Care homes want a remote nurse or relative to be present at the bedside as a person, not as a screen on a stick. They need a life-size humanoid telepresence robot on a wheeled base. An operator elsewhere drives it, and sees, hears and speaks through it. The resident should be able to read its face: where it looks, whether it smiles, frowns or blinks. It also hands over light things such as a glass of water.

It works indoors on dry, hard floors among frail people, passes ordinary doors and ramps, and rides in small platform lifts. Staff without tools must be able to stop it from either side. When stopped or out of power, it must not collapse onto anyone. Staff should be able to reach the battery and the base's electronics without taking the figure down.

| Need | Target or limit |
|---|---|
| Volume | 10 a year |
| Payload | 0.6 kg in each hand, elbow bent, at a hand-over |
| Hand-over | fingertips at least 100 mm beyond the front of the base, about 1.1 m above the floor |
| Eye height | 1,450 to 1,800 mm |
| Overall size | at most 750 wide, 1,000 long, 1,950 mm high |
| Mass | at most 200 kg |
| Travel | at least 1.2 m/s; ramps of 1:12, over foot and crest |
| Supply | 24 V on board, 2 h of mixed use |
| Stop | within reach from both sides; torso stays up, arms sink slowly |
| Safety standard | ISO 13482 |
| Cost | parts and making at most 45,000 euros each |

## Design

## What the bedside asks of each joint

The hand-over sets the arm. I allow 1.0 kg for an upper arm, 0.8 for a forearm and 0.4 for a hand. With the forearm level and 0.6 kg in the palm, the elbow carries 9.81 × (0.8×0.12 + 0.4×0.31 + 0.6×0.32) = 4.0 N m. With the whole arm level, the shoulder carries 9.8 N m.

The ramp sets the base. The castors' swivels are 610 mm apart. At the foot of a 1:12 ramp, a wheel midway between them must drop 305/12/2 = 12.7 mm, and at the crest it must rise as much. When front and rear castors point apart, their wheels stand 30 mm further out, and both grow to (305 + 30)/12/2 = 14.0 mm.

## Where the figure stands, and on what

| Choice | Taken | Rejected, and why |
|---|---|---|
| Place of the body | waist 225 mm ahead of the axle | over the axle: the fingertips would end 77 mm short of the nose |
| Drive wheels | on sprung swing arms, with four castors | fixed axle: wheels hang free at a ramp's foot |
| Waist tilt | cross joint and two self-locking actuators | geared servos: the torso falls when power goes |
| Arm joints | bus servos, some with a spur stage | precision reducers: fourteen of them don't fit the cost aim |
| Wrist | two servos in the forearm, with pushrods | a servo on each axis: the second would ride in the palm, which the finger servos fill |
| Fingers | servos in the palm, cords in pairs | motors in fingers only 13 × 14 mm thick |

With the upper arm hanging and the forearm level, the fingertips reach 175 + 235 + 191 = 601 mm ahead of the axle. The nose ends at 453, so they pass it by 148 mm.

## Keeping two wheels pressed to the floor

Each wheel hangs on an arm that pivots 150 mm from the axle. The spring acts 285 mm from the pivot. Its rate is 2.44 N/mm and it is compressed by 65 mm, so it gives 159 N, or 300 N at the wheel. The drive's own weight adds about 120 N. At a ramp's foot about 300 N is left.

Climbing takes 161 × 9.81/12 = 132 N, which needs friction of 132/600 = 0.22. It also takes 6.6 N m from each wheel, against 12 rated.

The arms let a wheel drop 19 mm and rise 18.3, where the gearbox meets the arch in the web. Arches for a rise of 13.1 would do while the castors trail alike, but fall 0.9 mm short when they point apart. The 4.3 mm above the crest's 14.0 are for tolerances: I allow 1 for the castors' height, 1 for their welded pads, and 1 for wheel, pivot and arch together.

## A waist that stays up

A crossed roller bearing carries yaw, driven 24:72 by a large servo. Above it a bronze cross lets the torso pitch and roll by 10 degrees. Two loaded arms held level put about 5.6 × 9.81 × 0.31 = 17 N m on it. The actuators act 30 mm behind the cross, so each sees about 290 N. At the full forward tilt the load grows to about 24 N m and the lever shrinks to 23 mm, which makes about 520 N each. They move 600 N and hold 2,000 N at rest. Tilted forward and sideways at once, one carries more than the other: that load is to be worked out, and the tilt limited if it passes 600 N. A ring and a guard, both curved about the cross, keep fingers out.

The column is 80 × 80 × 4 tube. A 100 N push at the shoulders gives 111 N m at its foot, and 111,000/29,300 = 4 MPa.

## Torque, axis by axis

A servo is rated at half its stall torque, which it bears for minutes.

| Axis | Worst need, N m | Rated / peak, N m |
|---|---|---|
| Shoulder pitch, arm level | 9.8 | 8.0 / 16.0 |
| Shoulder roll, arm level | 9.8 | 6.4 / 12.7 |
| Upper-arm twist, forearm level to the side | 4.0 | 2.05 / 4.1 |
| Elbow, forearm level | 4.0 | 3.0 / 6.0 |
| Wrist flexion | 0.8 | 2.3 / 4.1 |
| Neck pitch | about 1 | 4.1 / 4.1 |
| Waist yaw, on a ramp | about 2 | 12 / 24 |
| Finger bending, driven joints | grip to be tested | 0.21 / 0.42 |

A level, loaded arm exceeds the rating of shoulder pitch and roll, so the control must limit that pose to seconds; it has no such limit yet. With the upper arm hanging, pitch carries only 4.0 N m.

The elbow hangs on its servo's horn and idler; shoulder and twists have bearings of their own. The shoulder's shaft runs in two 30 × 42 × 7 bearings, and the twists run in 20 × 27 × 4 ones. The pinions of waist yaw and shoulder pitch run in two bushes each, which set the centre distance and take the tooth force. The roll pinion has one bush, outboard, and shares its load with the servo's spline. Dowels carry the torque from shaft to yoke and from yoke to roll gear; the pitch gear is held to its shaft by the grip of four M4 screws.

## A face worked from above

Twenty-eight miniature servos stand on two decks in the skull. Their cords run in PTFE liners to 21 mesh anchors in the silicone skin, and to the eyes and lids. Rigid rods would need straight ways past the eyes and jaw, and liners can bend round them. Twelve holes in the upper deck let a driver reach the lower pulleys, so cords are tensioned with the skin on.

## Ten a year: almost no tooling

The fingers use 300 phalanges a year in four shapes. That doesn't repay injection moulds, so they are sintered. Only skins, torso shells and the chest cloth get moulds or forms.

| Pieces | Material | Process and what it asks |
|---|---|---|
| Floor, webs, deck, waist table, lugs | S235 | laser, weld, powder coat; flat plates |
| Column | S235 | sawn square tube, welded |
| Stop masts | aluminium 6061-T6 | sawn square tube, welded to a foot |
| Carrier covers | aluminium 5052-H32 | laser, roll; curved one way only |
| Drawer, side plates, shoulder beam | aluminium 6061-T6 | laser, then drilled and tapped; flat plates |
| Arm frames, yokes, gimbal spines | aluminium 6061-T6 | milled from both sides; open profiles, rounded inner corners |
| Housings, spindles | aluminium 6061-T6 | turned |
| Gears, pinions | 42CrMo4 | turned, hobbed |
| Waist and gimbal crosses | phosphor bronze | milled |
| Skull, jaw, palms, fingers, arm shells | PA12 | sintered; play for pins |
| Eyeballs, lids, teeth | resin | printed |
| Torso shells | PETG | vacuum-formed; seam leans 9 degrees |
| Face and neck skin | silicone | cast |
| Skirt, chest cloth | fabric | skirt cut flat in gores, chest cloth stretched over a form; both sewn |

Bought in are gear motors, castors, battery, scanner, sonars, servos, actuators, cameras, converters and bearings.

## Leads through moving joints

Power and network leads rise inside the column and pass through the waist's bores. Fuse boards in the torso split the supply into trunks. The arm's three leads run through the hollow shoulder shaft, and cross the roll axis side by side. One ends in the upper arm; the other two go on in slack turns round the twists. Peak demand at 12 V is 33.8 + 31.8 = 65.6 A, from a 70 A converter.

## Building it, and getting back in

The chassis is welded first, then fitted with castors, drives and deck. The electronics drawer goes in from the nose and the battery from the tail. Covers, stop masts, column and waist follow, then the torso frame and the head, which is built aside. The torso's shells go on before the arms, and the skins and the skull's cover come last.

With the covers off and the front castors turned fore and aft, drawer and battery slide out while the figure stays up. A drive wheel comes off between the cover posts.

## Check against the brief

- **Volume:** met by processes with little tooling.
- **Payload:** missed for long holds. The elbow needs 4.0 N m against 3.0 rated. A hand-over of seconds stays below the 6.0 N m stall; heating and grip are to be tested. Before release the elbow must take the large servo, in a version with an idler: 8.4/2 = 4.2 N m rated, enough only if forearm and hand, once weighed, keep to 0.8 and 0.4 kg. That makes the elbow about 5 mm wider and 4 mm longer, and lifts the peak at 12 V to 67.8 A. Its fork then leaves 3.7 mm inside the forearm's shells instead of 6.2, too little for the two leads that pass there, each 3.5 mm thick, and the screw heads beside them. The shells' new shape and the leads' way are to be worked out.
- **Hand-over reach:** met, 145 mm beyond the nose at 1.1 m with the fingers straight. Closed round a glass they reach less; swinging the upper arm 10 degrees forward adds 255 × sin 10° = 44 mm.
- **Eye height:** met, 1,628 mm.
- **Size:** met, 676 × 909 × 1,767 mm over buttons and camera mount. Door widths, and the lifts' platforms and loads, are to be asked of the buyer.
- **Mass:** 161 kg estimated, to be weighed.
- **Speed:** met, 1140/360 × π × 0.2 = 2.0 m/s.
- **Ramp:** the wheels' travel covers foot and crest on paper, even while front and rear castors point apart: each then asks 14.0 mm, against 19 of drop and 18.3 of rise. Grip is unproven and to be tested.
- **Supply:** 24 V met. 960 Wh allows 480 W on average for 2 h, to be tested.
- **Stop:** reach met. The two buttons a side in the covers are only 180 mm above the floor, too low for a standing person, so each side has a third on a mast at the tail, 700 mm up and 118 mm in from the side. At any turn and tilt of the waist it stays at least 735 mm from the shoulders, and the fingertips reach 255 + 235 + 191 = 681, so the arms clear it wherever they swing or sink. The waist's tilt locks itself, so the torso stays up. A contactor shorts the servo rails so that the motors brake the arms; their sinking is to be tested.
- **Tipping:** not shown. The centre of mass is to be worked out, and with it a push, a hard stop and a ramp with both arms out.
- **Face, sight and sound:** eyes, lids, smile and frown have their servos, and cameras, microphones and loudspeaker are fitted. How well residents read the face is to be tested.
- **ISO 13482:** to be assessed.
- **Cost:** not costed; parts and making are to be priced against the 45,000 euros before release. Bus servos, printed parts and laser-cut plate serve it.

The model doesn't yet include the elbow's change due before release: it still has the smaller elbow servo.

The weakest pose is a level upper arm with the loaded forearm out to the side: 4.0 N m on a twist servo that stalls at 4.1. The control must bar it, which isn't in the model yet: with a loaded hand and the upper arm raised more than 30 degrees from hanging, it has to keep the forearm within 30 degrees of the upright plane through the upper arm. With the upper arm lower, or the forearm so held, the twist asks at most 4.0 × sin 30° = 2.0 N m, against 2.05 rated. If forearm and hand weigh more than I allow, both angles must shrink. Arms, neck and waist yaw have no brakes, and no upper-body joint is sealed. A spilt glass can reach the servos and the board in the hand: a waterproof glove and sleeve are to be designed before release.

design.py (build123d, millimetres) builds the pieces and their assembly, and ends with product, the parts list, where each made piece names the folder of its shop programs. Its other words: bodies: what moves as one, the first standing still; joins: how the copies of a body hold; joints: a tree, each at 0 in the pose drawn; stops: copies that meet at the end of a range; loops: pins that close a linkage; couples: gears, screws, belts and cables; rolls: how it runs on the floor; springs: their two ends; cables: drawn only; order: each copy with the way it comes from, and how far; show: about six seconds of the product at work; along: threaded on before the wire is fixed; bends: pressed aside as the other moves; yearly: how many are made in a year; spec: the ratings, loads, sizes and flows of such a product; drives: what moves each axis; tools: tool points with their payload; tolerances: datums, sizes and fits that matter, by piece. Part 1 of 7:

FILE: design.py
"""Life-size telepresence android on a wheeled carrier. It faces -y; its left hand is at +x."""
import math
from bisect import bisect
from collections import defaultdict
from contextlib import contextmanager
from functools import cache

from build123d import *


def sin(a):
    return math.sin(math.radians(a))


def cos(a):
    return math.cos(math.radians(a))


def circle(r, count, start=0):
    return [(r * cos(start + 360 * k / count), r * sin(start + 360 * k / count)) for k in range(count)]


def grid(xs, ys):
    return [(x, y) for x in xs for y in ys]


def both(v):
    return (v, -v)


def paired(*names):
    return [f"right {name}" for name in names] + [f"left {name}" for name in names[::-1]]


# ---- Skeleton
WAIST_Y, WAIST_Z = -225, 1100  # centre of the waist's cross
SHOULDER_X, SHOULDER_Y, SHOULDER_Z = 180, -175, 1405
UPPER_ARM, FOREARM = 255, 235
NECK_Y, NECK_Z = -178, 1550  # centre of the neck's cross
ARM_SPLAY, ELBOW_BEND, HEAD_TURN = 2, 7, 8

# ---- Sculpted bodies. A row is: height, half width, front, back, fullness (2 is an ellipse)
TORSO = [(1085, 107, -299, -155, 2.6), (1140, 110, -303, -145, 2.7), (1200, 117, -305, -122, 2.8), (1250, 123, -307, -102, 2.8), (1310, 126, -306, -90, 2.8),
         (1360, 126, -286, -87, 2.8), (1400, 125, -256, -91, 2.8), (1430, 121, -235, -100, 2.7), (1450, 108, -225, -109, 2.6), (1462, 82, -221, -117, 2.4), (1474, 48, -219, -126, 2.2), (1492, 38, -217, -130, 2.1)]
SEAM_LEAN = 9  # the seam between the torso's shells leans back from the waist
BUST_X, BUST_Z, BUST = 64, 1316, 34
SHELL_WALL = 2
CLOTH = 1.2
BIB_LEAN, BIB_Y, BIB_HEM = 30, -290, 1222  # the chest cloth's edge leans back from its lower corner
BIB_L, STRAP_L, STRAP_IN, STRAP_OUT = 188, 104, 50, 116
SKIRT = [(330, 163, -372, -152, 2.3), (450, 164, -368, -144, 2.3), (570, 165, -362, -135, 2.3), (700, 165, -352, -124, 2.3), (820, 163, -344, -116, 2.3),
         (930, 160, -338, -112, 2.3), (1000, 153, -332, -114, 2.3), (1035, 143, -324, -122, 2.35), (1058, 127, -315, -137, 2.4), (1072, 113, -307, -146, 2.5), (1086, 107, -303, -150, 2.5)]
WAISTBAND_Z, WAISTBAND_W, SKIRT_SWAY, PLATE_TOP = 1072, 19, -20, 297
FOLDS = [(190, 11, 4), (208, 14, 4), (226, 15, 4), (244, 18, 4), (262, 21, 4.5), (280, 13, 4), (303, 22, 7), (328, 13, 3.5), (348, 14, 4),
         (8, 12, 5), (32, 14, 5), (58, 11, 6), (85, 15, 5), (112, 12, 6), (138, 14, 5), (165, 12, 5)]  # bearing, depth, half width in degrees
HEM = [(0, 290), (25, 270), (55, 175), (90, 150), (130, 190), (165, 295), (185, 285), (215, 205), (245, 165), (270, 160), (300, 170), (330, 230), (345, 270), (360, 290)]  # bearing, reach of the pooled hem
ARM_WALL, SEAM_GAP = 1.8, 0.15
BALL_R = 37  # shoulder cap
UPPER_SHELL = [(-222, 33, -33, 33, 2), (-200, 35, -37, 37, 2.1), (-168, 36.5, -40.5, 40.5, 2.3), (-120, 38, -41, 41, 2.3), (-60, 39, -40.5, 40.5, 2.1), (-20, 39.7, -39.7, 39.7, 2), (0, 39.7, -39.7, 39.7, 2),
               (12, 37.9, -37.9, 37.9, 2), (22, 33.1, -33.1, 33.1, 2), (30, 26, -26, 26, 2)]
FORE_SHELL = [(-230, 28, -28, 28, 2), (-200, 30.6, -30.6, 30.6, 2), (-175, 32.8, -32.8, 32.8, 2), (-115, 33.2, -33, 35, 2.05), (-76, 34, -33.2, 40, 2.25), (-42, 35, -34, 40, 2.3), (0, 35.5, -33, 33, 2.3), (30, 33.5, -30, 28, 2.3)]
PALM = [(-100, 14, -34, 34, 3.4), (-84, 17.5, -36, 36, 4), (-55, 19, -36, 36, 4), (-28, 19, -35, 35, 3.6), (-12, 19.5, -30.5, 30.5, 3), (2, 19, -28, 28, 2.8)]
# The head is drawn about the neck's cross
HEAD = [(-29, 5, -76, -66, 2), (-26, 15, -84, -50, 2), (-19, 28, -88, -18, 2), (-8, 42, -89, 22, 2), (10, 53, -90, 42, 2.1), (28, 61, -89, 54, 2.2), (48, 68, -89, 72, 2.35), (78, 71, -89, 88, 2.5),
        (104, 72, -92, 95, 2.5), (130, 71, -88, 94, 2.4), (155, 65, -78, 85, 2.3), (175, 53, -62, 70, 2.2), (190, 36, -40, 49, 2.1), (198, 17, -16, 26, 2), (200, 5, -2, 11, 2)]
EYE_X, EYE_Y, EYE_Z, EYE_R = 31, -68, 78, 13
MOUTH_Z, NOSE_Z, BROW_Z = 11, 42, 98
SKIN, SKULL_WALL = 2, 2
NECK = [(1440, 68, -243, -114, 2.2), (1446, 66, -240, -116, 2.2), (1460, 55, -232, -123, 2.1), (1475, 47, -228, -131, 2), (1500, 45, -227, -135, 2), (1530, 46, -226, -134, 2), (1552, 46, -226, -134, 2), (1561, 44.5, -224.5, -135.5, 2)]

# ---- Fasteners: pitch, clearance hole, head diameter, head height and key of ISO 4762
METRIC = {2: (0.4, 2.3, 3.8, 2, 1.5), 2.5: (0.45, 2.9, 4.5, 2.5, 2), 3: (0.5, 3.4, 5.5, 3, 2.5), 4: (0.7, 4.5, 7, 4, 3), 5: (0.8, 5.5, 8.5, 5, 4), 6: (1, 6.6, 10, 6, 5), 8: (1.25, 9, 13, 8, 6)}
BUTTON = {2: (3.5, 1.3, 1.3), 2.5: (4.7, 1.5, 1.5), 3: (5.7, 1.65, 2), 4: (7.6, 2.2, 2.5), 5: (9.5, 2.75, 3), 6: (10.5, 3.3, 4)}  # ISO 7380: head diameter, height, key
PAN = {2: (4, 1.6), 2.2: (4.2, 1.8)}  # pan heads: diameter, height
PILOT = {2.2: 1.7}  # for thread-forming screws in nylon
LEAD_IN, BACKLASH, PRINT_PLAY = 0.4, 0.06, 0.3  # chamfer; play of each gear in modules; play of a pin in a printed eye

# ---- Bus servos. Origin on the output's axis in the case's front face, the tail toward +y
SMALL, MEDIUM, LARGE = (28.5, 11.25, 35.25, 34, 2.5), (40, 13, 48, 41, 8), (40, 13, 52, 46, 8)  # width, nose, tail, height, corner
SMALL_HORN, BIG_HORN = (20.5, 2, 8, 2), (28, 4, 11, 2.5)  # diameter, height, radius of its eight holes, their thread
SMALL_SIDE_HOLES, BIG_SIDE_HOLES = grid((4, 28), (-11, -23)), grid((12, 40), (-12.5, -28.5))  # y, z
FACE_HOLE_X, FACE_HOLE_BACK = 11, (5, 16)  # in the front and back of the two bigger cases, from the tail
SOCKET_Y, SOCKET = 24, (10, 8, 3.5)  # the two bus sockets, back to back on the case's back
SPLINE_D, SPLINE_L, SERRATION = 8, 8, (12, 0.5)  # the bare output; its teeth and their depth
HORN_RECESS = (7, 1.5)  # in the middle of each horn, for the spigot of what it drives
# Miniature servos: width, length, height, axis from the end, top to the ears' underside, ear holes apart; pulley radius and height of its groove
HAND_SERVO, FACE_SERVO = (8, 22, 17, 6, 5, 26.6), (12, 23, 27, 6, 7, 28)
PULLEY_R, GROOVE_Z = 4.5, 3.5
CORD_D, LEAD = 0.5, "black rubber"
TAIL_D, TRUNK_D, POWER_D = 2.5, 3.5, 9  # twisted ETFE cores in a braid: 2 x 0.5 mm2 and the bus, 2 x 1 mm2 and the bus, 2 x 6 mm2
CORD = "white plastic"  # braided polyethylene; the cords work in pairs, one pulling each way

# ---- Twist unit, five alike: upper arms, forearms and neck. z runs from the servo's front face to the driven link
FRAME_T, LEG = 28, 3  # thickness of the milled frames, and of their legs
CORNER_R = 3.2
LEG_X = SMALL[0] / 2 + 0.05
WALL_FROM, WALL_TO, WALL_X, WALL_BORE = 2.5, 6.5, 27, 25
TWIST_BEARING, TWIST_GAP = (20, 27, 4), 8
SEAT_END = WALL_TO + 2 * TWIST_BEARING[2] + TWIST_GAP
HOUSING_D, HOUSING_FLANGE, HOUSING_HOLES = 32, (47, 3), grid(both(19.5), both(6))
RING_SHOULDER_D = 22.4
HUB_D, HUB_FROM, HUB_TO, HUB_END = 34, 25, 33, 35.5
HUB_SCREW_Z = 29
DISC_SCREWS, DISC_SEAT, DISC_BOSS = [p for p in circle(SMALL_HORN[2], 8) if abs(p[0]) > 1], 4.35, (8, 12.5)  # the horn disc's six screws and their heads' seat; its pilot in the spindle
DOWEL, DISC_DOWELS, HOUSING_DOWELS = (3, 8), grid([0], both(7)), grid(both(19.5), [0])
TIGHT, SLIP = DOWEL[0] - 0.02, DOWEL[0] + 0.02  # the reamed holes in which a dowel is pressed, and over which a piece slips
EAR_X, EAR_Z = 23.5, -2  # where the shells are screwed to a frame

# ---- Two-rod gimbal, three alike: wrists and neck. Origin at the cross, z toward the twist servo
GIMBAL_L, SPINE_T = 161, 19
SPINE_BRIDGE = GIMBAL_L - HUB_END - 2.5
SPINE_JOG, JOG_Z = 3, (127, 122)  # the servos stand so far off, so that the upper crank's ball clears the shell, and the long pushrod the lower servo's socket
# Side of the horn, x and height of the axis, and how far the servo is set out toward its horn, so that the lower crank passes behind the upper servo
ROD_SERVOS = ((1, -SPINE_JOG, 109, 1.5), (-1, -SPINE_JOG, 62, 0.3))
SERVO_FACE, CRANK_T, BALL_OFF = 15.5, 2.5, 2.8
CRANK_R, FORK_LEVER = 14, 8  # with both axes at their ends the cranks stay 18 degrees short of dead centre
ROD_D = 2.5
LINK_BALL = (6, ROD_D, BALL_OFF, 2.3)  # diameter, bore, stand-off, top
ROD_Y = SERVO_FACE + SMALL_HORN[1] + CRANK_T + BALL_OFF
CRANK_HOLES = circle(SMALL_HORN[2], 4, 45)
CROSS, CROSS_PIN, CROSS_BORE = (16, 30.6, 9), 4, 4.03  # the pin is 4 m6
FORK_BUSH, FORK_SCREW, FORK_SCREW_IN = (4, 5.5, 3), (4, 6, 3, 5, 6, 1.5), 2.6  # shoulder screw: diameter, shoulder, thread and its length, head and its height
FORK_IN, FORK_BASE, FORK_W, FORK_HOLES = 15.5, -16, 18, [(5, 0), (-5, 0)]
BALL_SPACER = ROD_Y - BALL_OFF - FORK_IN - CRANK_T  # it keeps the rods clear of the tilted fork

# ---- Arm. The shoulder is drawn about its centre, x outward but for its shells
ROLL_TEETH, ROLL_MODULE, ROLL_FACE = (17, 38), 1, 7
ROLL_DROP = ROLL_MODULE * sum(ROLL_TEETH) / 2
ROLL_SERVO_Y = -19.5  # its front face
ROLL_BUSH, ROLL_HUB_L = (10, 12, 5), 5.8  # the pinion's outer bearing, and its hub
BRIDGE_Y, BRIDGE_Z, BRIDGE_T = -28, (-72, -19.6), 2.5  # inner face of the bridge that carries that bearing, its ends and its legs
YOKE_BACK, YOKE_BASE, YOKE_IN, YOKE_OUT, YOKE_R = -32, -26, 15.1, 20.5, 13
YOKE_HOLES, ROLL_GEAR_HOLES = grid(both(8), both(8)), [(-10, 6), (-10, -6)]
YOKE_DOWELS, ROLL_GEAR_DOWELS = grid(both(10), [0]), grid([0], both(9))  # they carry the torque of pitch and of roll: 800 and 710 N each at peak
CAP_NECK, CAP_END, CAP_HOLES = 29.5, -52, [(-24, 8), (-24, -8)]
AXLE_D, BUSH_D, EYE_OUT, SHAFT_BORE, ARM_LEADS = 8, 10, 12.5, 11, circle(2.1, 3)
ROLL_LEADS_Y = (23.4, 27, 30.6)  # where the leads cross the roll axis
UPPER_TWIST_Z, RIB_Z = -166, -84
FORE_TWIST_Z = GIMBAL_L - FOREARM
CHEEK_X, FORK_FLOOR, CARRIER_BRIDGE = MEDIUM[3] / 2 + BIG_HORN[1], -34.5, MEDIUM[2] + WALL_FROM
KNUCKLE_R, KNUCKLE_W, KNUCKLE_TOP = 22.5, 46, 47
UPPER_END, LOBE_TOP, LOBE_EDGE, FORE_END = -213, 22.5, 17, -222
FORE_RIB_Z = (-17, -12)  # the ribs by which the forearm's shells rest on the elbow's fork
SCOOP = [(-16.3, 40), (-16.3, -44), (-18, -53), (-23, -63), (-37, -76)]  # y, z of the hollow in which the bent elbow lies

# ---- Hand, the left one. Origin at the wrist's cross; the palm faces -x, the thumb is toward -y
FINGER_Y, KNUCKLE_Z, SPREAD_Z = (-24.75, -8.25, 8.25, 24.75), -106, -88
ROOT_TAB, SPREAD_CORDS = (-10.5, -4.9), (2.5, 4.6, 8.6)  # the faces of a finger root's tab, and the eyes of its spreading cords
PHALANX = {"Long phalanx": 38, "Short phalanx": 32, "Middle phalanx": 25}
TIP_L, FINGER_R, FINGER_W, TONGUE_W, FINGER_PIN, CORD_R = 22, 6.5, 14, 7, 2, 3.5
DRUM_R, SHARES = 5, (0.8, 0.625)  # the drum in each tongue; the drums in the forks at knuckle and middle joint, as shares of it
BLADE_W, GROOVE_W, DUCT = 4.4, 1.6, (8.6, 7.4)  # a phalanx's tongue, the groove of its drum, and the duct in which its cords cross
THUMB_AT, THUMB_BASE_L = (-1.5, -46, -30), 19
THUMB_CANT, THUMB_SWING, PAD_Z = 20, 110, -16.5  # the thumb's pin leans, and it swings past square: at 104 degrees its pad meets that of the index
PALM_RIM, PALM_ROOF, PALM_BAR, PALM_END, PALM_SPLIT = -4.6, -22, -84, -93, 7
HAND_SERVO_X, HAND_ROWS = 4, (-37.5, -68.5)
HAND_POSTS, BOARD_X = (-24.5, -82), 11
BOARD, BOARD_HOLES, BOARD_LEAD = (64, 44, 1.2), both(28.75), (13, 0)  # pulse board, and the keyed socket of its supply
PLUG_PITCH, PLUG_Y, TOUCH_PLUG, FINE_D = 7.2, 18.4, (-21.5, -7.3), 0.6  # its plugs, and the leads that they take
CURL, THUMB_CURL = (5, 9, 7), {1: (0, 0, 0), -1: (68, 55, 35)}


# ---- Data sheet: swivel castor
CASTOR_D = 75  # wheel diameter
CASTOR_W = 25  # tread width
CASTOR_H = 100  # total height, floor to plate top
CASTOR_PL = 77  # plate length
CASTOR_PW = 67  # plate width
CASTOR_PT = 2.5  # plate thickness
CASTOR_HX = 61.5  # bolt holes apart, along the plate's length
CASTOR_HY = 51.5  # bolt holes apart, along its width
CASTOR_HOLE = 8.2  # bolt hole
CASTOR_OFF = 30  # axle behind the swivel axis
CASTOR_HUB = 32  # hub length, between the fork's legs
CASTOR_AXLE = 8  # axle bolt
CASTOR_T = 2.5  # fork sheet thickness
CASTOR_RACE = 50  # diameter of the swivel bearing
CASTOR_RH = 9  # height of the swivel bearing

# ---- Data sheet: crossed roller bearing
SLEW_D = 35  # bore
SLEW_OD = 95  # outer diameter
SLEW_B = 15  # width
SLEW_PITCH = 66  # rollers' circle
SLEW_ROLLER = 6.0  # roller diameter, about
SLEW_N = 8  # holes in each ring
SLEW_PCI = 45  # inner ring's holes' circle
SLEW_TH = 4  # inner ring's thread, right through
SLEW_PCO = 83  # outer ring's holes' circle
SLEW_HOLE = 4.5  # outer ring's screw hole
SLEW_HEAD = 8  # counterbore diameter
SLEW_SINK = 4.4  # counterbore depth

# ---- Data sheet: loudspeaker
SPEAKER_W = 52  # frame's width, both ways
SPEAKER_DEEP = 32  # depth behind the flange
SPEAKER_CUT = 48  # cut-out
SPEAKER_PITCH = 42  # between the screw holes, both ways
SPEAKER_HOLE = 3.4  # screw hole
SPEAKER_TRAY = 18  # basket depth
SPEAKER_MAG = 40  # magnet diameter
SPEAKER_MAG_T = 8  # magnet thickness
SPEAKER_MAG_ID = 20  # magnet's hole
SPEAKER_PLATE = 3  # thickness of each steel plate at the magnet

# ---- Data sheet: fan
FAN_S = 50  # side of the square frame
FAN_T = 10  # depth of the frame
FAN_P = 40  # pitch of the four screw holes
FAN_HOLE = 4.3  # screw hole
FAN_FL = 5  # thickness of each of the two flanges
FAN_BORE = 47.2  # air duct's inner diameter
FAN_HUB = 25  # rotor hub's diameter
FAN_BLADES = 7  # blades
FAN_ARMS = 3  # struts that hold the motor
FAN_ARM = 2  # depth of the struts
FAN_WIRE = 1.2  # lead's outer diameter

# ---- Carrier. The rim is measured along the middle of the covers' thickness, from the nose's or the tail's apex
HALF_W, NOSE, NOSE_R, BEND_R = 315, 445, 500, 70
COVER_T, COVER_Z, COVER_SEAM = 3, (30, 285), 154
SIDE_Y = math.sqrt((NOSE_R - BEND_R) ** 2 - (HALF_W - BEND_R) ** 2) + NOSE - NOSE_R  # where the straight sides end
NOSE_ANGLE = math.asin((HALF_W - BEND_R) / (NOSE_R - BEND_R))
NOSE_END = NOSE_ANGLE * (NOSE_R - COVER_T / 2)
BEND_END = NOSE_END + (math.pi / 2 - NOSE_ANGLE) * (BEND_R - COVER_T / 2)
SLOT_END, SLOT_Z = 135, (198, 228)  # the scanner's slot
LIGHTS = {"Front": (222, 254, (SLOT_Z[1], 252)), "Rear": (305, 292, (247, 269))}  # start on the rim, end on the side, heights
STOP_Y, STOP_Z, STOP_HOLE = {"Front": 282, "Rear": 255}, 180, 22.3
SONARS, SONAR, SONAR_Z, SONAR_CASE = (118, 244), (22, 6), 78, (34, 16, 14)  # places on the rim, window, height, and the case behind it
CHARGE_BEZEL, CHARGE_SLOT, CHARGE_T, CHARGE_SCREWS = [(100, 110), (100, 82), (45, 58)], (50, (72, 92)), 8, (82, 98)
DISPLAY_Y, DISPLAY_Z, DISPLAY_IN, DISPLAY = (-25, 81), 213, 38, (84, 56, 5)
BEZEL_WALL = 1.5  # the bezel's sloping face passes so far over the edges of deck and cover
PLATE_T, DECK_Z, FLOOR_Z = 6, 279, 35  # floor, bulkhead, gate and deck
WEB_X, WEB_T, WEB_END, WEB_STEP, BAY_Y, TONGUE_X = 178, 10, 385, -200, 230, 140
DECK_SCREWS_Y, SHELF_SCREWS_Y = (-170, 10, 190, 360), (-260, -360)
POSTS_Y, POST, POST_SCREWS_Z = (-116, 125, 185), (20, 10), (60, 260)  # a drive wheel comes off between the first two
DRAWER_X, DRAWER_END, DRAWER_SCREWS, DRAWER_GATE = WEB_X - 1, -55, grid(both(118), [-405]), (171, 112)  # the electronics' drawer: half width, rear edge, screws, and its way through the bulkhead
SHELF_T, SCANNER_Y, SCANNER, SCANNER_HOLES = 3, -375, (96, 55, 78, 37), grid(both(41), both(41))  # width, body, hood and its height
SCREEN, SCREEN_HOLE = [(HALF_W - COVER_T - 2, -SLOT_END), (45, -312)], (40, 55)  # the wall behind the scanner's slot
WHEEL_R, WHEEL_W, WHEEL_X, ARM_X, ARM_T, PIVOT_Y = 100, 50, 255, 200, 20, -150
GEARBOX, GEARBOX_HOLES = (80, 50, 185), circle(34, 4, 45)  # diameter, pilot, length
SWING, SWING_BUSH = (-7.25, 7), (20, 25, 25)  # a wheel drops 19 and rises 18; the foot and the crest of a 1:12 ramp ask 14 when the castors point apart. The bush is longer than the thickest plate, and its ends take the thrust
SPRING_Y, SPRING, SEAT_T = 135, (35, 3, 100, 165), 3  # diameter, wire, fitted and free length: with its own weight a wheel presses with 420 N, and with 300 at a ramp's foot
SPRING_Z, STUD_L = DECK_Z - SEAT_T - SPRING[2], SWING_BUSH[2] + 0.4
CASTOR_AT, CASTOR_HOLES = (225, 305), grid(both(CASTOR_HY / 2), both(CASTOR_HX / 2))
MOUNT_BACK, MOUNT_SCREWS = [(HALF_W, -158), (150, -105)], [(s * x, y) for s in (1, -1) for x, y in ((285, -180), (275, -310), (90, -415))]
TRAY, TRAY_AT, TRAY_T = (210, 150), (145, -22), 6
DECK_HOLE, DECK_PORT, LEAD_PORT = (-150, 110), 50, 12  # the leads come up here; their hole in the deck, and those in screen and column
FUSE_IN, FUSE_OUT, FUSE_BUS = (0, -20), grid((-27.6, -9.2, 9.2, 27.6), [19]), (-36, -8)  # the keyed sockets of a fuse board
FUSE_BOARD, FUSE_HOLES, FUSE_AT, FUSE_RISE = (90, 56, 1.6), grid(both(41), both(24)), (45, -38), 7
AERIAL, AERIAL_AT = (30, 12, 6, 72), (-120, 390)  # its foot's diameter and height, its rod's diameter and tip
# At each side of the tail a mast carries a stop button, 700 above the floor and out of the arms' reach: its place, the height of the button's panel over the deck, the tube's side and wall, and its foot
MAST_AT, MAST_H, MAST, MAST_FOOT, MAST_SCREWS = (197, 361), 415, (40, 3), (82, 44), grid(both(33), both(14))
MAST_CAP = (2.5, 0.1, 12, 36, -24)  # wall, play, room over the tube's end, length, and height of its screws
# Bought boxes: length, width, height; their middle on the drawer, the deck, the tray or the chest panel; their sockets, and how far apart those are
ON_DRAWER = {"Carrier computer": ((130, 130, 55), (-88, -135), (10, 10)), "Wheel driver": ((120, 80, 40), (90, -98), (5, 16)), "Safety controller": ((88, 50, 80), (45, -180), (11, 8)),
            "Contactor": ((48, 45, 60), (135, -180), (3, 14)), "Charging contact": ((104, 30, 52), (0, -420), (1, 14)), "Fuse block": ((130, 60, 45), (0, -275), (7, 16))}
ON_DECK = {"12 V converter": ((180, 88, 50), (-70, 15), (4, 16)), "6 V converter": ((110, 74, 38), (-175, 235), (3, 16)), "Servo contactor": ((110, 60, 45), (-232, -55), (7, 14)), "Router": ((130, 90, 28), (205, 290), (4, 10))}
ON_TRAY = {"19 V converter": ((74, 66, 32), (-35, 32), (2, 10))}
ON_CHEST = {"Computer": ((117, 112, 48), (0, 1206), (9, 12))}
SIDE_SOCKETS = {"Battery": (1, 170), "Computer": (-1, 30)}  # toward +y or -y, and their height: the battery's face the tail, the computer's face up
BATTERY, BATTERY_HOLES = (300, 150, 190), grid(both(120), (30, 130))  # it slides in from behind on its gate
GATE, GATE_SCREWS_Z = [(190, 0.5, 3), (190, 53, 5), (160, 53, 5), (160, 150, 12)], (14, 42)
UNITS = {"Battery": (BATTERY, (0, BAY_Y - BATTERY[1] / 2), (4, 16)), **ON_DRAWER, **ON_DECK, **ON_TRAY, **ON_CHEST}

# ---- Pedestal and waist, drawn about the waist's axis
COLUMN, COLUMN_WALL, COLUMN_PORT, FOOT_T, FOOT_HOLES = 80, 4, 940, 10, grid(both(62), (-52, 20))
FLANGE_Z, FLANGE_T, FORMER_Z, FORMER_HOLES = 981, 12, 980, grid(both(98), both(50))
FORMER_TOP = 1058  # above it the skirt is only cloth, so that nothing hard comes near the ring or the tilted shells
SLEW_TURN, SLEW_SEAT, TABLE_BORE = 22.5, 2, 30  # the bearing lies so deep in a seat that is milled after welding
SLEW_INNER, SLEW_OUTER = (circle(d / 2, SLEW_N, SLEW_TURN) for d in (SLEW_PCI, SLEW_PCO))
DRIVE_MODULE, DRIVE_FACE, PINION_TEETH, WAIST_TEETH, PITCH_TEETH = 1.5, 8, 24, 72, 48
MOUNT_T, MOUNT_GAP, MOUNT_HOLES = 3, 13, grid(both(26.5), (24, 50))  # the plate of a large servo, and its spacers
GEAR_Z = FLANGE_Z + FLANGE_T + SLEW_B
TABLE_Z, TABLE_R, HUB_H = GEAR_Z + DRIVE_FACE + 4, 61, 2
ARCH_X, ARCH_IN, ARCH_Z, ARCH_LEG, ARCH_FOOT = (-9, 13), 22, (26, 41), 8, (52, 6)  # the bridge over the waist's pinion, from its axis and the flange: its faces, span, beam, legs and feet
ARCH_SCREWS, ARCH_DOWELS = grid([2], both(37)), grid([2], both(47))
LUG_IN, LUG_T, LUG_R, WAIST_PIN = 30, 8, 14, 10
PIVOT_BUSH, WAIST_SCREW, WAIST_SCREW_IN = (WAIST_PIN, 12, 8), (WAIST_PIN, 12, 8, 12, 16, 7), 3.2  # the cross turns on ISO 7379 shoulder screws
FEEDS = circle(5.5, 3, 30) + circle(10, 3, 90)  # three thick and three thin leads lie side by side in the waist
ROD_LOW, ROD_HIGH, ROD_BACK, BIG_BALL = 1048, 1250, 30, (16, 6, 9, 5.5, 17)  # heights of the actuators' balls; diameter, bore, stand-off, top, foot
RING, RING_WALL, RING_GAP = [(z, 103, -73, 67, 2.5) for z in (1074, 1103)], 2, 2.5  # its girth about the cross; its wall, and its gap to the guard inside it
RING_SCREWS, RING_RISE, RING_FOOT = grid(both(22), [-52]), 40, (30, 46, 4)  # of the front half: its posts, and the half width, edge and thickness of its foot
GUARD_EDGE, GUARD_SCREWS, GUARD_TAB = [(SEAM_GAP, 1094), (60, 1085), (110, 1085)], [(42, -50), (78, -20), (28, 42)], (10, 6)  # of the left half: x and z of its lower edge, its screws and their tabs
GUARD_WALL, GUARD_TUCK, GUARD_NOTCH = 1.5, 1.2, (46, 86, 12, 1106)  # the notch is x, y and z of the room for an actuator, behind the back shell
RING_POSTS, RING_SEAT = [(x, s * y) for x, y in RING_SCREWS for s in (1, -1)], TABLE_Z + PLATE_T + RING_RISE

# ---- Torso
BASE_Z, BASE_PORT, SIDE_X, SIDE_T, BEAM_Z = 1128, 32, 88, 8, 1338.5
FRONT_EDGE, BACK_EDGE, PANEL_T = -234, -134, 4  # of the side plates
BASE_SCREWS_Y, BEAM_SCREWS_Y, CHEST_SCREWS_Z, BACK_SCREWS_Z = (-222, -190), (-210, -143), (1160, 1320), (1272, 1322)
PITCH_BEARING, PITCH_SEAT, PITCH_HOLES, PITCH_GEAR_HOLES = (30, 42, 7), 28, circle(28, 4, 45), circle(10.5, 4, 45)
PITCH_DOWELS, GEAR_SPIGOT = grid(both(28), [0]), (14, 2.5)
PINION_SEAT = (18, 22, 24, 3)  # the housing of a pitch pinion's two bushes: diameter, length, collar and its thickness
CHEST_BOARDS, BACK_BOARD_Z, BACK_TAB = grid(both(31), [1222]), 1232, (47, 1202)  # the two upright 12 V fuse boards; the 6 V one, and its tab on the fan panel
SPEAKER_Z, SPEAKER_HOLES, FANS, FAN_HOLES = 1300, grid(*[both(SPEAKER_PITCH / 2)] * 2), grid(both(30), [1297]), [(v, v) for v in both(FAN_P / 2)]
VENT_D, VENT_ROWS, VENT_BEARINGS = 10, range(1262, 1319, 14), range(69, 112, 6)  # the outlet in the back shell: 3100 mm2, for the 2500 between the fans' hubs and bores
FAN_DUCT, DUCT_WALL, DUCT_HOLES = [(BACK_EDGE + PANEL_T, 58, 1271, 1324), (-118, 63, 1255, 1325)], 2, grid(both(70), (1283, 1311))  # y, half width, floor and roof inside its mouth and its throat
BASE_VENTS, BASE_VENT = grid(both(49), [-24]), (42, 28)  # the inlets under the computer
SHELL_Z, ARM_HOLE, CLIPS_Z, CLIP, BELLY_BEARINGS = (4, 385), 50, (1141, 1220, 1319), (38, 12, 3), (227, 313)
CLIP_HOLE, RIVET_NUT = 12, (5, 7, 0.8, 8)  # the nut's shank, head, head thickness and length as set
CAMERA, CAMERA_HOLES = (90, 25, 25), both(22.5)  # depth camera: two M3 holes, 45 apart
USB_SOCKET, PLUG_WAY, PLUG_BORE = (8.4, 2.6, 6.2), (14, 9), 13  # a USB-C socket; the way for its plug, whose body is 12.35 x 6.5 at most; the bore that passes a 9 x 9 plug
CHEST_CAMERA, LENS_AT, LENS_D = (-251.5, 1423), (-273, 1382), 14  # y and z of the camera's back, and of the wide-angle lens' front
BRACKET_Y, BRACKET_HOLES, NECK_HOLES = -216, grid(both(32), [-208]), grid(both(8), [0])

# ---- Head
SCALP = [(-56, 167), (-26, 135), (-14, 88), (-10, 81), (28, 81)]  # y, z of the edge between the skin and the rear cover
SKULL_FLOOR, FLOOR_T, NECK_HOLE = CRANK_T - FORK_BASE, 4, (93.2, -2)
JAW_AT, JAW_X, JAW_ARM, JAW_TOP, TEETH_H = (-20, SKULL_FLOOR + FLOOR_T + SMALL[0] / 2), 38, 3.4, 3.8, 7
EYE_OPENING, LID_R, LID_SPAN, LIDS = (27, 10.5), (13.5, 14.6), 44, {"Upper": (40, 5.7), "Lower": (-42, 10.9)}  # a lid's elevation, and where its hub begins
DECK_T, DECK_POSTS, DECK_TOPS = 2, grid(both(52), (-5, 25)), {"Lower": 84, "Upper": 126}
FACE_PITCH, FACE_DRIVER = 15, 5  # of the servos in a row; the upper deck's holes for the driver that sets the lower cords
# A row of face servos: its deck and its comb, its middle, the way its tails point, how far beside their axes the cords enter the comb, and what each moves, from the right
FACE_ROWS = [("Lower", "Lower", 15.5, -1, PULLEY_R, paired("eye pan", "lower lid", "upper lid")),
             ("Lower", "Lower", 48, 1, 7.5, ["right cheek", "right smile", "eye tilt", "frown", "left smile", "left cheek"]),
             ("Upper", "Front", -47.5, 1, PULLEY_R, paired("brow", "inner brow")),
             ("Upper", "Middle", 1.5, 1, 0, paired("squint", "upper lip", "outer brow")),
             ("Upper", "Middle", 62, 1, 6, paired("forehead", "lip corner", "sneer"))]
COMBS = {"Lower": (-2, 8, 47.5, 0, (-37.5, -7.5, 7.5, 37.5)), "Middle": (-16, 8, 46, 0, (-32, -12, 12, 32)), "Front": (-64, 7, 30, 35, (-20, 0, 20))}  # rear face, depth, half length, dip of the seats, and screws
LINER_SEAT, CORD_HOLE, COMB_FLOOR = 2.1, 1, 2.5  # a PTFE liner 1 x 2 butts on the floor of its seat, and only its cord goes on
PULSE_Y, PULSE_RISE, PULSE_STUD = -28, 15, 4  # the two boards are stacked between the rows of pulleys, so that a driver reaches every one
PULSE_TOPS = [DECK_TOPS["Upper"] + k * (PULSE_RISE + BOARD[2]) for k in (1, 2)]
PULLS = {"forehead": (134, 17, 0), "inner brow": (104, 11, 0), "brow": (105, 26, 0), "outer brow": (101, 43, 0), "squint": (59, 33, 60), "cheek": (49, 53, 0), "sneer": (48, 13, 0), "smile": (37, 33, 40),
         "upper lip": (28, 11, 0), "lip corner": (28, 25, 90)}  # each anchor's height, its bearing off the middle, and the way it is drawn, from upward to outward
ANCHOR, ANCHOR_HOLES, ANCHOR_LIFT = (10, 0.5), circle(2.8, 4, 45), 0.3  # diameter and thickness, the holes that key it, and how deep it lies in the skin
ANCHOR_TRAVEL, CORD_SLOT = 7, 3  # its run, and the skull's slot for its cord
GUIDE, GUIDE_LEAN, GUIDE_BOSS = (9, 1.5), 35, (4.6, 9, 3.5)  # beyond that slot, along the face and under it, a boss leans from the wall: its diameter, its length and the floor of its liner's seat
SKULL_STUDS = [(158, 0), (66, 0), (40, 0), (157, 28), (132, 64), (100, 72), (80, 50), (74, 100), (48, 102), (30, 72)]  # height, and bearing off the middle, of the studs by which the skin is buttoned on
JAW_STUDS, STUD = [(-12, 0), (-6, 32), (-7, 58)], (4.6, 6.2, 2.2)  # a stud's neck, its head, and the head's height
EYE_DRUM, EYE_FLANGE, EYE_GROOVE = 4.5, 6, 1.2  # radii of the cords and the flanges on the drums of cradle and lids, and the width of a groove
EYE_COMB, EYE_RAKE = (15, 21, 6.7, 15.7), 55  # the comb behind them: its faces from the axle, half height and half length; and how steeply the cords rise to it
PAN_DRUM, PAN_Z, PAN_KNOT, PAN_SEATS = 6.5, 6, 42, (17, 23, 8.8)  # the drum in an eyeball, its height, and the bearing of its knots ahead of the sides; faces and half length of the cradle's block behind it
EYE_PLUG, EYE_LEAD = (4.4, 2), (4, -3.5)  # the socket that an eye camera's plug fits, and x and z of its lead in the eyeball
HUB, HUB_AT, HUB_EARS = (34, 22, 8), (0, -47), grid(both(20), [0])  # the cameras' hub on the skull's floor
EYE_BUSH, EYE_SEAT = (2.03, 3, 5), 3.1  # the brass bushes of the eyes' cradle and lids, and the holes in which they are glued
AXLE_LUG, AXLE_SLEEVE = (2.7, 2.8), (1.98, 3, 2.5)  # a sintered hole is too coarse for a press, so the eyes' axle is pressed into two reamed sleeves, glued in the skull's lugs
NAPE_Z, JAW_CLEAR = 14, 14
FROWN_Z, COVER_SCREWS = 96, [(62, 27), (122, -5)]  # height, bearing
HEAD_CAMERA, VISOR_T, VISOR_HOLES = (-95, 172), 3, grid(both(13), [-92])


# ---------------------------------------------------------------- Shaping
O, X, Y, Z = Vector(0, 0, 0), Vector(1, 0, 0), Vector(0, 1, 0), Vector(0, 0, 1)
FOOT = (Align.CENTER, Align.CENTER, Align.MIN)
CUT, KEEP = Mode.SUBTRACT, Mode.INTERSECT
SIDES = (1, -1)


def bell(u, width):
    return math.exp(-(u / width) ** 2)


def ease(u, start, end):
    t = min(max((u - start) / (end - start), 0), 1)
    return t * t * (3 - 2 * t)


def steps(start, end, count):
    return [start + (end - start) * k / count for k in range(count + 1)]


def row_at(rows, z):
    """The row at height z, on curves that pass through the given rows and never overshoot them."""
    k = min(max(bisect([r[0] for r in rows], z) - 1, 0), len(rows) - 2)
    h, out = rows[k + 1][0] - rows[k][0], []
    t = (z - rows[k][0]) / h
    for i in range(1, len(rows[0])):
        before, here, after = ((rows[j + 1][i] - rows[j][i]) / (rows[j + 1][0] - rows[j][0]) for j in (max(k - 1, 0), k, min(k + 1, len(rows) - 2)))
        p, q = (2 * v * here / (v + here) if v * here > 0 else 0 for v in (before, after))
        out.append((1 + 2 * t) * (1 - t) ** 2 * rows[k][i] + t * (1 - t) ** 2 * h * p + t * t * (3 - 2 * t) * rows[k + 1][i] + t * t * (t - 1) * h * q)
    return out


def rim(rows, z, bearing, mid=None):
    """The point of a body's section at that bearing; mid is the y of its widest line."""
    half, front, back, n = row_at(rows, z)
    mid = (front + back) / 2 if mid is None else mid
    r = (abs(cos(bearing)) ** n + abs(sin(bearing)) ** n) ** (-1 / n)
    return Vector(half * r * cos(bearing), mid + r * sin(bearing) * (back - mid if sin(bearing) > 0 else mid - front), z)


def normal(surface, z, bearing):
    return (surface(z, bearing + 0.5) - surface(z, bearing - 0.5)).cross(surface(z + 0.3, bearing) - surface(z - 0.3, bearing)).normalized()


def lofted(surface, heights, bearings, out=0, domed=False):
    """A smooth solid through surface(height, bearing), or one that lies so far outside it. The ends keep their level unless they are domed."""
    rings = [[surface(z, b) + normal(surface, z, b) * out if out else surface(z, b) for b in bearings] for z in heights]
    for k in (0, -1):
        if domed:
            level = sum(p.Z for p in rings[k]) / len(bearings)
            rings[k] = [Vector(p.X, p.Y, level) for p in rings[k]]
        else:
            rings[k] = [surface(heights[k], b) + Z.cross(normal(surface, heights[k], b)).cross(Z).normalized() * out for b in bearings]
    knots, half, wires = [*bearings, bearings[0] + 360], len(bearings) // 2, []
    for ring in rings:
        ring.append(ring[0])
        ways = [(ring[k + 1] - ring[k - 1 if k else -2]) / ((knots[k + 1] - knots[k - 1 if k else -2]) % 360) for k in (0, half)]
        wires.append(Wire([Edge.make_spline(ring[:half + 1], ways, parameters=knots[:half + 1], scale=False), Edge.make_spline(ring[half:], ways[::-1], parameters=knots[half:], scale=False)]))
    return Solid.make_loft(wires)


def sleeve(outer, inner):
    """The wall between two lofts whose ends are level with each other."""
    walls = [face for body in (outer, inner) for face in body.faces().filter_by(GeomType.PLANE, reverse=True)]
    ends = zip(*(body.faces().filter_by(GeomType.PLANE).sort_by(Axis.Z) for body in (outer, inner)))
    return Solid(Shell([*walls, *(Face(a.outer_wire(), [b.outer_wire()]) for a, b in ends)])).fix()


def around(count, start=80):
    return steps(start, start + 360, count)[:-1]


def slab(xs, ys, zs, mode=Mode.ADD):
    """A block between those coordinates."""
    low, high = [min(v) for v in (xs, ys, zs)], [max(v) for v in (xs, ys, zs)]
    add(Solid.make_box(*(b - a for a, b in zip(low, high)), Plane(origin=low)), mode=mode)


def peg(at, way, d, length, mode=Mode.ADD):
    add(Solid.make_cylinder(d / 2, length, Plane(origin=at, z_dir=way)), mode=mode)


def bores(holes, d, depth):
    """Holes given as (mouth, way in)."""
    add([Solid.make_cylinder(d / 2, depth, Plane(origin=at, z_dir=way)) for at, way in holes], mode=CUT)


def tapped(holes, m, depth):
    """Blind threads, drilled 2.5 pitches deeper."""
    bores(holes, m, depth)
    bores(holes, m - METRIC[m][0], depth + 2.5 * METRIC[m][0])


def sunk(holes, m, depth):
    """Clearance holes for ISO 10642 screws."""
    bores(raised(holes, 0.5), METRIC[m][1], depth + 1)
    add([Solid.make_cone(1.12 * m + 0.5, 0.5 * m, 0.62 * m + 0.5, Plane(origin=at, z_dir=way)) for at, way in raised(holes, 0.5)], mode=CUT)


def lead_ins(holes, d):
    """Chamfers at the mouths of holes that take a pin."""
    add([Solid.make_cone(d / 2 + LEAD_IN + 0.5, d / 2, LEAD_IN + 0.5, Plane(origin=at, z_dir=way)) for at, way in raised(holes, 0.5)], mode=CUT)


def dowel_holes(holes, d, depth):
    bores(holes, d, depth)
    lead_ins(holes, d)


def down(points, z, way=-1):
    return [(Vector(x, y, z), Z * way) for x, y in points]


def flanks(points, x):
    """Holes at (y, z) into both faces at +x and -x."""
    return [(Vector(s * x, y, z), X * -s) for s in SIDES for y, z in points]


def fronts(points, y, sides=SIDES):
    """Holes at (x, z) into the faces at +y and -y."""
    return [(Vector(x, s * y, z), Y * -s) for s in sides for x, z in points]


def raised(holes, by):
    return [(at - way * by, way) for at, way in holes]


def outline(*corners, mode=Mode.ADD):
    """A polygon in the current sketch; a corner with a third number is rounded by it."""
    face = Face(Wire.make_polygon([c[:2] for c in corners]))
    for c in corners:
        if len(c) > 2:
            face = face.fillet_2d(c[2], [min(face.vertices(), key=lambda v: math.dist((v.X, v.Y), c[:2]))])
    add(face if face.normal_at().Z > 0 else -face, mode=mode)


def mirrored(*corners):
    """Those corners, then their mirror images about x = 0 in reverse."""
    return [*corners, *((-c[0], *c[1:]) for c in reversed(corners))]


def window(at, size, radius):
    with Locations(at):
        RectangleRounded(*size, radius, mode=CUT)


def round_holes(points, d):
    with Locations(points):
        Circle(d / 2, mode=CUT)


def turned(*profile):
    """A solid of revolution about z from (diameter, z) corners."""
    add(Solid.revolve(Face(Wire.make_polygon([(d / 2, 0, z) for d, z in profile])), 360, Axis.Z))


def toothed(module, teeth, start=0):
    """A spur gear's outline in the current sketch: 20 degree involutes, a tooth's middle at start."""
    pitch, edges = module * teeth / 2, []
    base, root, tip = pitch * cos(20), pitch - 1.25 * module, pitch + module
    roll = lambda r: math.sqrt(max(r / base, 1) ** 2 - 1) - math.acos(min(base / r, 1))
    half = lambda r: math.degrees((math.pi * module - 2 * BACKLASH * module) / (4 * pitch) + roll(pitch) - roll(r))
    at = lambda r, a: Vector(r * cos(a), r * sin(a))
    low, foot = max(base, root + 0.35 * module), half(root + 0.35 * module) + math.degrees(0.22 * module / root)
    for a in steps(start, start + 360, teeth)[:-1]:
        for s in SIDES:
            edges.append(Edge.make_three_point_arc(*(at(r, a + s * half(r)) for r in steps(low, tip, 2))))
            edges.append(Edge.make_three_point_arc(at(root, a + s * foot), at(root + 0.2 * module, a + s * (half(low) + 0.2 * (foot - half(low)))), at(low, a + s * half(low))))
        edges.append(Edge.make_three_point_arc(at(tip, a - half(tip)), at(tip, a), at(tip, a + half(tip))))
        edges.append(Edge.make_three_point_arc(at(root, a + foot), at(root, a + 180 / teeth), at(root, a + 360 / teeth - foot)))
    face = Face(Wire(edges))
    add(face if face.normal_at().Z > 0 else -face)


# ---------------------------------------------------------------- Sculpted surfaces
def seam_y(z):
    return WAIST_Y + (z - WAIST_Z) * sin(SEAM_LEAN) / cos(SEAM_LEAN)


def torso_surface(z, bearing):
    """Near the seam its width follows the seam's lean, so that both shells come off their forms."""
    p = rim(TORSO, z, bearing, seam_y(z))
    behind = p.Y - seam_y(z)
    p.X *= row_at(TORSO, z + behind * sin(SEAM_LEAN) * bell(behind, 60))[0] / row_at(TORSO, z)[0] * (0.992 + 0.008 * bell(behind, 14))
    bust = BUST * sum(bell(p.X - s * BUST_X, 42) for s in SIDES) * bell(z - BUST_Z, 50 if z > BUST_Z else 36)
    return p - Y * bust * ease(-sin(bearing), 0.1, 0.7)


def bib_surface(z, bearing):
    """The cloth lies on the chest, bridges the bust and hangs from it in soft folds."""
    p, above = torso_surface(z, bearing), torso_surface(max(z, BUST_Z), bearing)
    front = ease(-sin(bearing), 0.2, 0.7)
    hang = min(above.Y - p.Y + 0.06 * max(BUST_Z - z, 0), 0)
    bridge = 15 * bell(p.X, 38) * bell(max(z - BUST_Z, 0), 50)
    folds = 3.5 * ease(z, 1400, 1290) * (1 + sin(7 * p.X - 1.6 * (z - BUST_Z))) / 2
    return p + Y * front * (hang - bridge - folds)


TORSO_HEIGHTS = [*steps(1085, 1420, 19), 1433, 1444, 1452, 1458, 1463, 1467, 1471, 1475, 1480, 1486, 1492]


@cache
def torso_body(out=0):
    return lofted(torso_surface, TORSO_HEIGHTS, sorted([*around(40, 94.5), 180, 360]), out)


@cache
def bib_body(out):
    return lofted(bib_surface, TORSO_HEIGHTS[6:], [*steps(90, 180, 7)[:-1], *steps(180, 360, 32)[:-1], *steps(360, 450, 7)[:-1]], out)


def hip_surface(z, bearing):
    return rim(SKIRT, z, bearing)


def skirt_surface(z, bearing):
    """The skirt falls from the hips in folds; below its lowest row, z runs outward over the hem that lies on the plate."""
    foot = SKIRT[0][0]
    p = rim(SKIRT, max(z, foot), bearing)
    centre = Vector(0, sum(row_at(SKIRT, max(z, foot))[1:3]) / 2, p.Z)
    way, free = (p - centre).normalized(), ease(z, 1040, 640)
    fold = sum(depth * bell((bearing - at + 5 * sin(z / 3 + 7 * at) * (1 - free) + 180) % 360 - 180, width + 1) for at, depth, width in FOLDS)
    p += X * SKIRT_SWAY * ease(z, 900, foot) + way * (4 * ease(z, 990, 900) - fold * free * ease(z, foot - 70, foot + 10))
    if z >= foot:
        return p
    t = (foot - z) / 100
    reach = row_at(HEM, math.degrees(math.atan2(way.Y, way.X)) % 360)[0] - (rim(SKIRT, foot, bearing) - centre).length
    ripple = 3.5 * sin(760 * t + 9 * bearing + 60 * sin(4 * bearing)) * ease(t, 0.1, 0.3) * ease(t, 0.98, 0.8) * min(reach / 90, 1)
    return p + way * reach * (t * t / (t + 0.15) * 1.15) + Z * (ripple - (foot - PLATE_TOP) * (0.66 * (1 - math.exp(-t / 0.16)) / (1 - math.exp(-1 / 0.16)) + 0.34 * t ** 18))


@cache
def skirt_body(out):
    return lofted(skirt_surface, [230, 234, *steps(240, 324, 12), 335, 352, 385, 445, 530, 620, 710, 800, 880, 940, 985, 1015, 1038, 1053, 1064, WAISTBAND_Z], around(96), out)


def skull_surface(z, bearing):
    """The head without its features, hollowed round the eyes."""
    p = rim(HEAD, z, bearing)
    return p + Y * 4 * sum(bell(p.X - s * (EYE_X - 4), 17) for s in SIDES) * bell(z - EYE_Z - 2, 13) * ease(-sin(bearing), 0.1, 0.6)


def face_surface(z, bearing):
    p = skull_surface(z, bearing)
    x = abs(p.X)
    ridge = row_at([(20, 0, 9), (31, 0, 11), (36, 10, 11), (NOSE_Z, 19, 10), (50, 17.5, 8.5), (65, 9.5, 7), (80, 3, 7), (95, 1, 9), (110, 0, 9)], min(max(z, 20), 110))
    nose = ridge[0] * bell(x, ridge[1]) + 7 * bell(x - 13, 5.5) * bell(z - NOSE_Z + 3, 6)
    bow = MOUTH_Z + x * x / 400
    lips = bell(x * x, 420) * (6 * bell(z - bow - 4.5, 4) + 6.5 * bell(z - bow + 5.5, 4.5)) + 2 * bell(x, 26) * bell(z - MOUTH_Z, 16)
    brow = 3 * bell(x - 32, 22) * bell(z - BROW_Z + (x - 34) ** 2 / 130, 5)
    cheek = 4.5 * bell(x - 44, 17) * bell(z - 52, 16)
    chin = 3.5 * bell(x, 18) * bell(z + 15, 8)
    lid = 3.5 * bell(x - EYE_X, 13) * bell(z - EYE_Z, 11)
    return p - Y * (nose + lips + brow + cheek + chin + lid) * ease(-sin(bearing), 0.1, 0.6)


FACE_HEIGHTS = [-29, -28, -26, -22, -16, -9, -3, 2, 6, 11, 15, 20, 26, 31, 35, 39, 44, 51, 60, 69, 78, 86, 92, 98, 105, 116, 130, 145, 160, 173, 184, 192, 197, 199.3, 200]

SKULL_HEIGHTS = [-28, -25, -19, -9, 5, 20, 36, 52, 66, 79, 92, 108, 126, 144, 160, 173, 184, 192, 197, 199.3]
FACE_BEARINGS = [90, 112, 134, 156, 176, 192, 205, 216, 225, 233, 240, 246, 251, 255.5, 259.5, 263, 266.5]


@cache
def face_body():
    return lofted(face_surface, FACE_HEIGHTS, [*FACE_BEARINGS, 270, *(540 - b for b in FACE_BEARINGS[:0:-1])])


@cache
def skull_body(out=0):
    return lofted(skull_surface, SKULL_HEIGHTS, around(32, 84), out, domed=True)


def neck_surface(z, bearing):
    p = rim(NECK, z, bearing)
    return p - Y * ease(-sin(bearing), 0.2, 0.7) * 2.5 * bell(abs(p.X) - 0.4 * (z - 1445), 9) * ease(z, 1445, 1470) * ease(z, 1535, 1500)


@cache
def neck_body(out=0):
    return lofted(neck_surface, steps(NECK[0][0], NECK[-1][0], 14), around(32), out)


def limb(rows, out=0, count=14):
    """An arm's or hand's shell, widest at y = 0."""
    return lofted(lambda z, bearing: rim(rows, z, bearing, 0), steps(rows[0][0], rows[-1][0], count), around(24, 52.5), out)


# ---------------------------------------------------------------- Catalogue units, as their data sheets draw them


def make_castor_plate():
    with BuildPart() as plate:
        with Locations((0, 0, -CASTOR_PT / 2)):
            Box(CASTOR_PL, CASTOR_PW, CASTOR_PT)
        fillet(plate.edges().filter_by(Axis.Z), 2.5 * CASTOR_PT)
        with GridLocations(CASTOR_HX, CASTOR_HY, 2, 2):
            Hole(CASTOR_HOLE / 2)
        with Locations((0, 0, -CASTOR_PT)):  # upper ball race
            Cone(0.36 * CASTOR_RACE, 0.46 * CASTOR_RACE, 0.45 * CASTOR_RH, rotation=(180, 0, 0), align=(Align.CENTER, Align.CENTER, Align.MIN))
        floor = CASTOR_PT + CASTOR_RH + CASTOR_T
        with Locations((0, 0, -floor / 2 - 0.2)):  # king pin, riveted under the fork
            Cylinder(CASTOR_AXLE / 2 + 1, floor + 0.4 - CASTOR_PT)
        with Locations((0, 0, -floor - 0.2)):
            Cone(0.8 * CASTOR_AXLE + 1, 0.6 * CASTOR_AXLE, 0.3 * CASTOR_AXLE, rotation=(180, 0, 0), align=(Align.CENTER, Align.CENTER, Align.MIN))
        Cylinder(0.8 * CASTOR_AXLE, CASTOR_PT, mode=Mode.SUBTRACT)  # the pin's head lies sunk in the plate
    return plate.part


def make_castor_fork():
    top, axle = -CASTOR_PT - CASTOR_RH, CASTOR_D / 2 - CASTOR_H
    with BuildPart() as fork:
        with BuildSketch(Plane.YZ):  # bent sheet: a crown and two legs
            with Locations((0, top - CASTOR_H)):
                RectangleRounded(CASTOR_HUB + 2 * CASTOR_T, 2 * CASTOR_H, 2.5 * CASTOR_T)
                RectangleRounded(CASTOR_HUB, 2 * CASTOR_H - 2 * CASTOR_T, 1.5 * CASTOR_T, mode=Mode.SUBTRACT)
        extrude(amount=2 * CASTOR_D, both=True)
        with BuildSketch(Plane.XZ):  # outline from the side
            with Locations((-CASTOR_OFF, axle)):
                Circle(1.3 * CASTOR_AXLE)
            with Locations((0, top - CASTOR_RH / 2)):
                Rectangle(CASTOR_RACE, CASTOR_RH)
            make_hull()
        extrude(amount=CASTOR_D, both=True, mode=Mode.INTERSECT)
        with Locations((0, 0, top)):  # lower ball race
            Cone(CASTOR_RACE / 2, 0.46 * CASTOR_RACE, 0.5 * CASTOR_RH, align=(Align.CENTER, Align.CENTER, Align.MIN))
        with Locations((0, 0, top)):
            Cylinder(CASTOR_AXLE / 2 + 1.1, 3 * CASTOR_RH, mode=Mode.SUBTRACT)
        with Locations(Location((-CASTOR_OFF, 0, axle), (90, 0, 0))):
            Cylinder(CASTOR_AXLE / 2, CASTOR_HUB + 2 * CASTOR_T + 1.6 * CASTOR_AXLE)
        for side in (-1, 1):  # bolt head and nut
            with BuildSketch(Plane((-CASTOR_OFF, side * (CASTOR_HUB / 2 + CASTOR_T), axle), (1, 0, 0), (0, side, 0))):
                RegularPolygon(0.8 * CASTOR_AXLE, 6, major_radius=False)
            extrude(amount=0.65 * CASTOR_AXLE)
    return fork.part


def make_castor_wheel():
    with BuildPart() as wheel:
        with Locations(Location((-CASTOR_OFF, 0, CASTOR_D / 2 - CASTOR_H), (90, 0, 0))):
            Cylinder(CASTOR_D / 2, CASTOR_W)
        fillet(wheel.edges().filter_by(GeomType.CIRCLE), 0.16 * CASTOR_W)
        for side in (-1, 1):
            with Locations(Location((-CASTOR_OFF, side * CASTOR_W / 2, CASTOR_D / 2 - CASTOR_H), (90, 0, 0))):
                Cylinder(0.38 * CASTOR_D, 0.06 * CASTOR_W, mode=Mode.SUBTRACT)  # the rim lies in from the tread
                Cylinder(0.33 * CASTOR_D, 0.6 * CASTOR_W, mode=Mode.SUBTRACT)
        with Locations(Location((-CASTOR_OFF, 0, CASTOR_D / 2 - CASTOR_H), (90, 0, 0))):
            Cylinder(0.9 * CASTOR_AXLE + 2, CASTOR_HUB - 0.4)
            Cylinder(CASTOR_AXLE / 2 + 0.1, 2 * CASTOR_HUB, mode=Mode.SUBTRACT)
    return wheel.part


def make_slew_outer_ring():
    p, h, c = SLEW_PITCH / 2, SLEW_ROLLER * 0.707, SLEW_B / 2
    with BuildPart() as ring:
        with BuildSketch(Plane.XZ):
            with BuildLine():  # the V is the rollers' track
                Polyline((p + 0.25, 0), (SLEW_OD / 2, 0), (SLEW_OD / 2, SLEW_B), (p + 0.25, SLEW_B), (p + 0.25, c + h), (p + 0.25 + h, c), (p + 0.25, c - h), close=True)
            make_face()
        revolve(axis=Axis.Z)
        chamfer(ring.edges().filter_by(GeomType.CIRCLE).group_by(SortBy.RADIUS)[-1], SLEW_B * 0.05)
        with Locations((0, 0, SLEW_B)):
            with PolarLocations(SLEW_PCO / 2, SLEW_N):
                CounterBoreHole(SLEW_HOLE / 2, SLEW_HEAD / 2, SLEW_SINK)
    return ring.part


def make_slew_inner_ring():
    p, h, c = SLEW_PITCH / 2, SLEW_ROLLER * 0.707, SLEW_B / 2
    with BuildPart() as ring:
        with BuildSketch(Plane.XZ):
            with BuildLine():  # the row of crossed rollers is drawn as one ridge on this ring
                Polyline((SLEW_D / 2, 0), (p - 0.25, 0), (p - 0.25, c - h), (p, c - h), (p + h, c), (p, c + h), (p - 0.25, c + h), (p - 0.25, SLEW_B), (SLEW_D / 2, SLEW_B), close=True)
            make_face()
        revolve(axis=Axis.Z)
        chamfer(ring.edges().filter_by(GeomType.CIRCLE).group_by(SortBy.RADIUS)[0], SLEW_B * 0.05)
        with PolarLocations(SLEW_PCI / 2, SLEW_N):
            Cylinder(SLEW_TH / 2, 2 * SLEW_B, mode=Mode.SUBTRACT)  # tapped through
    return ring.part
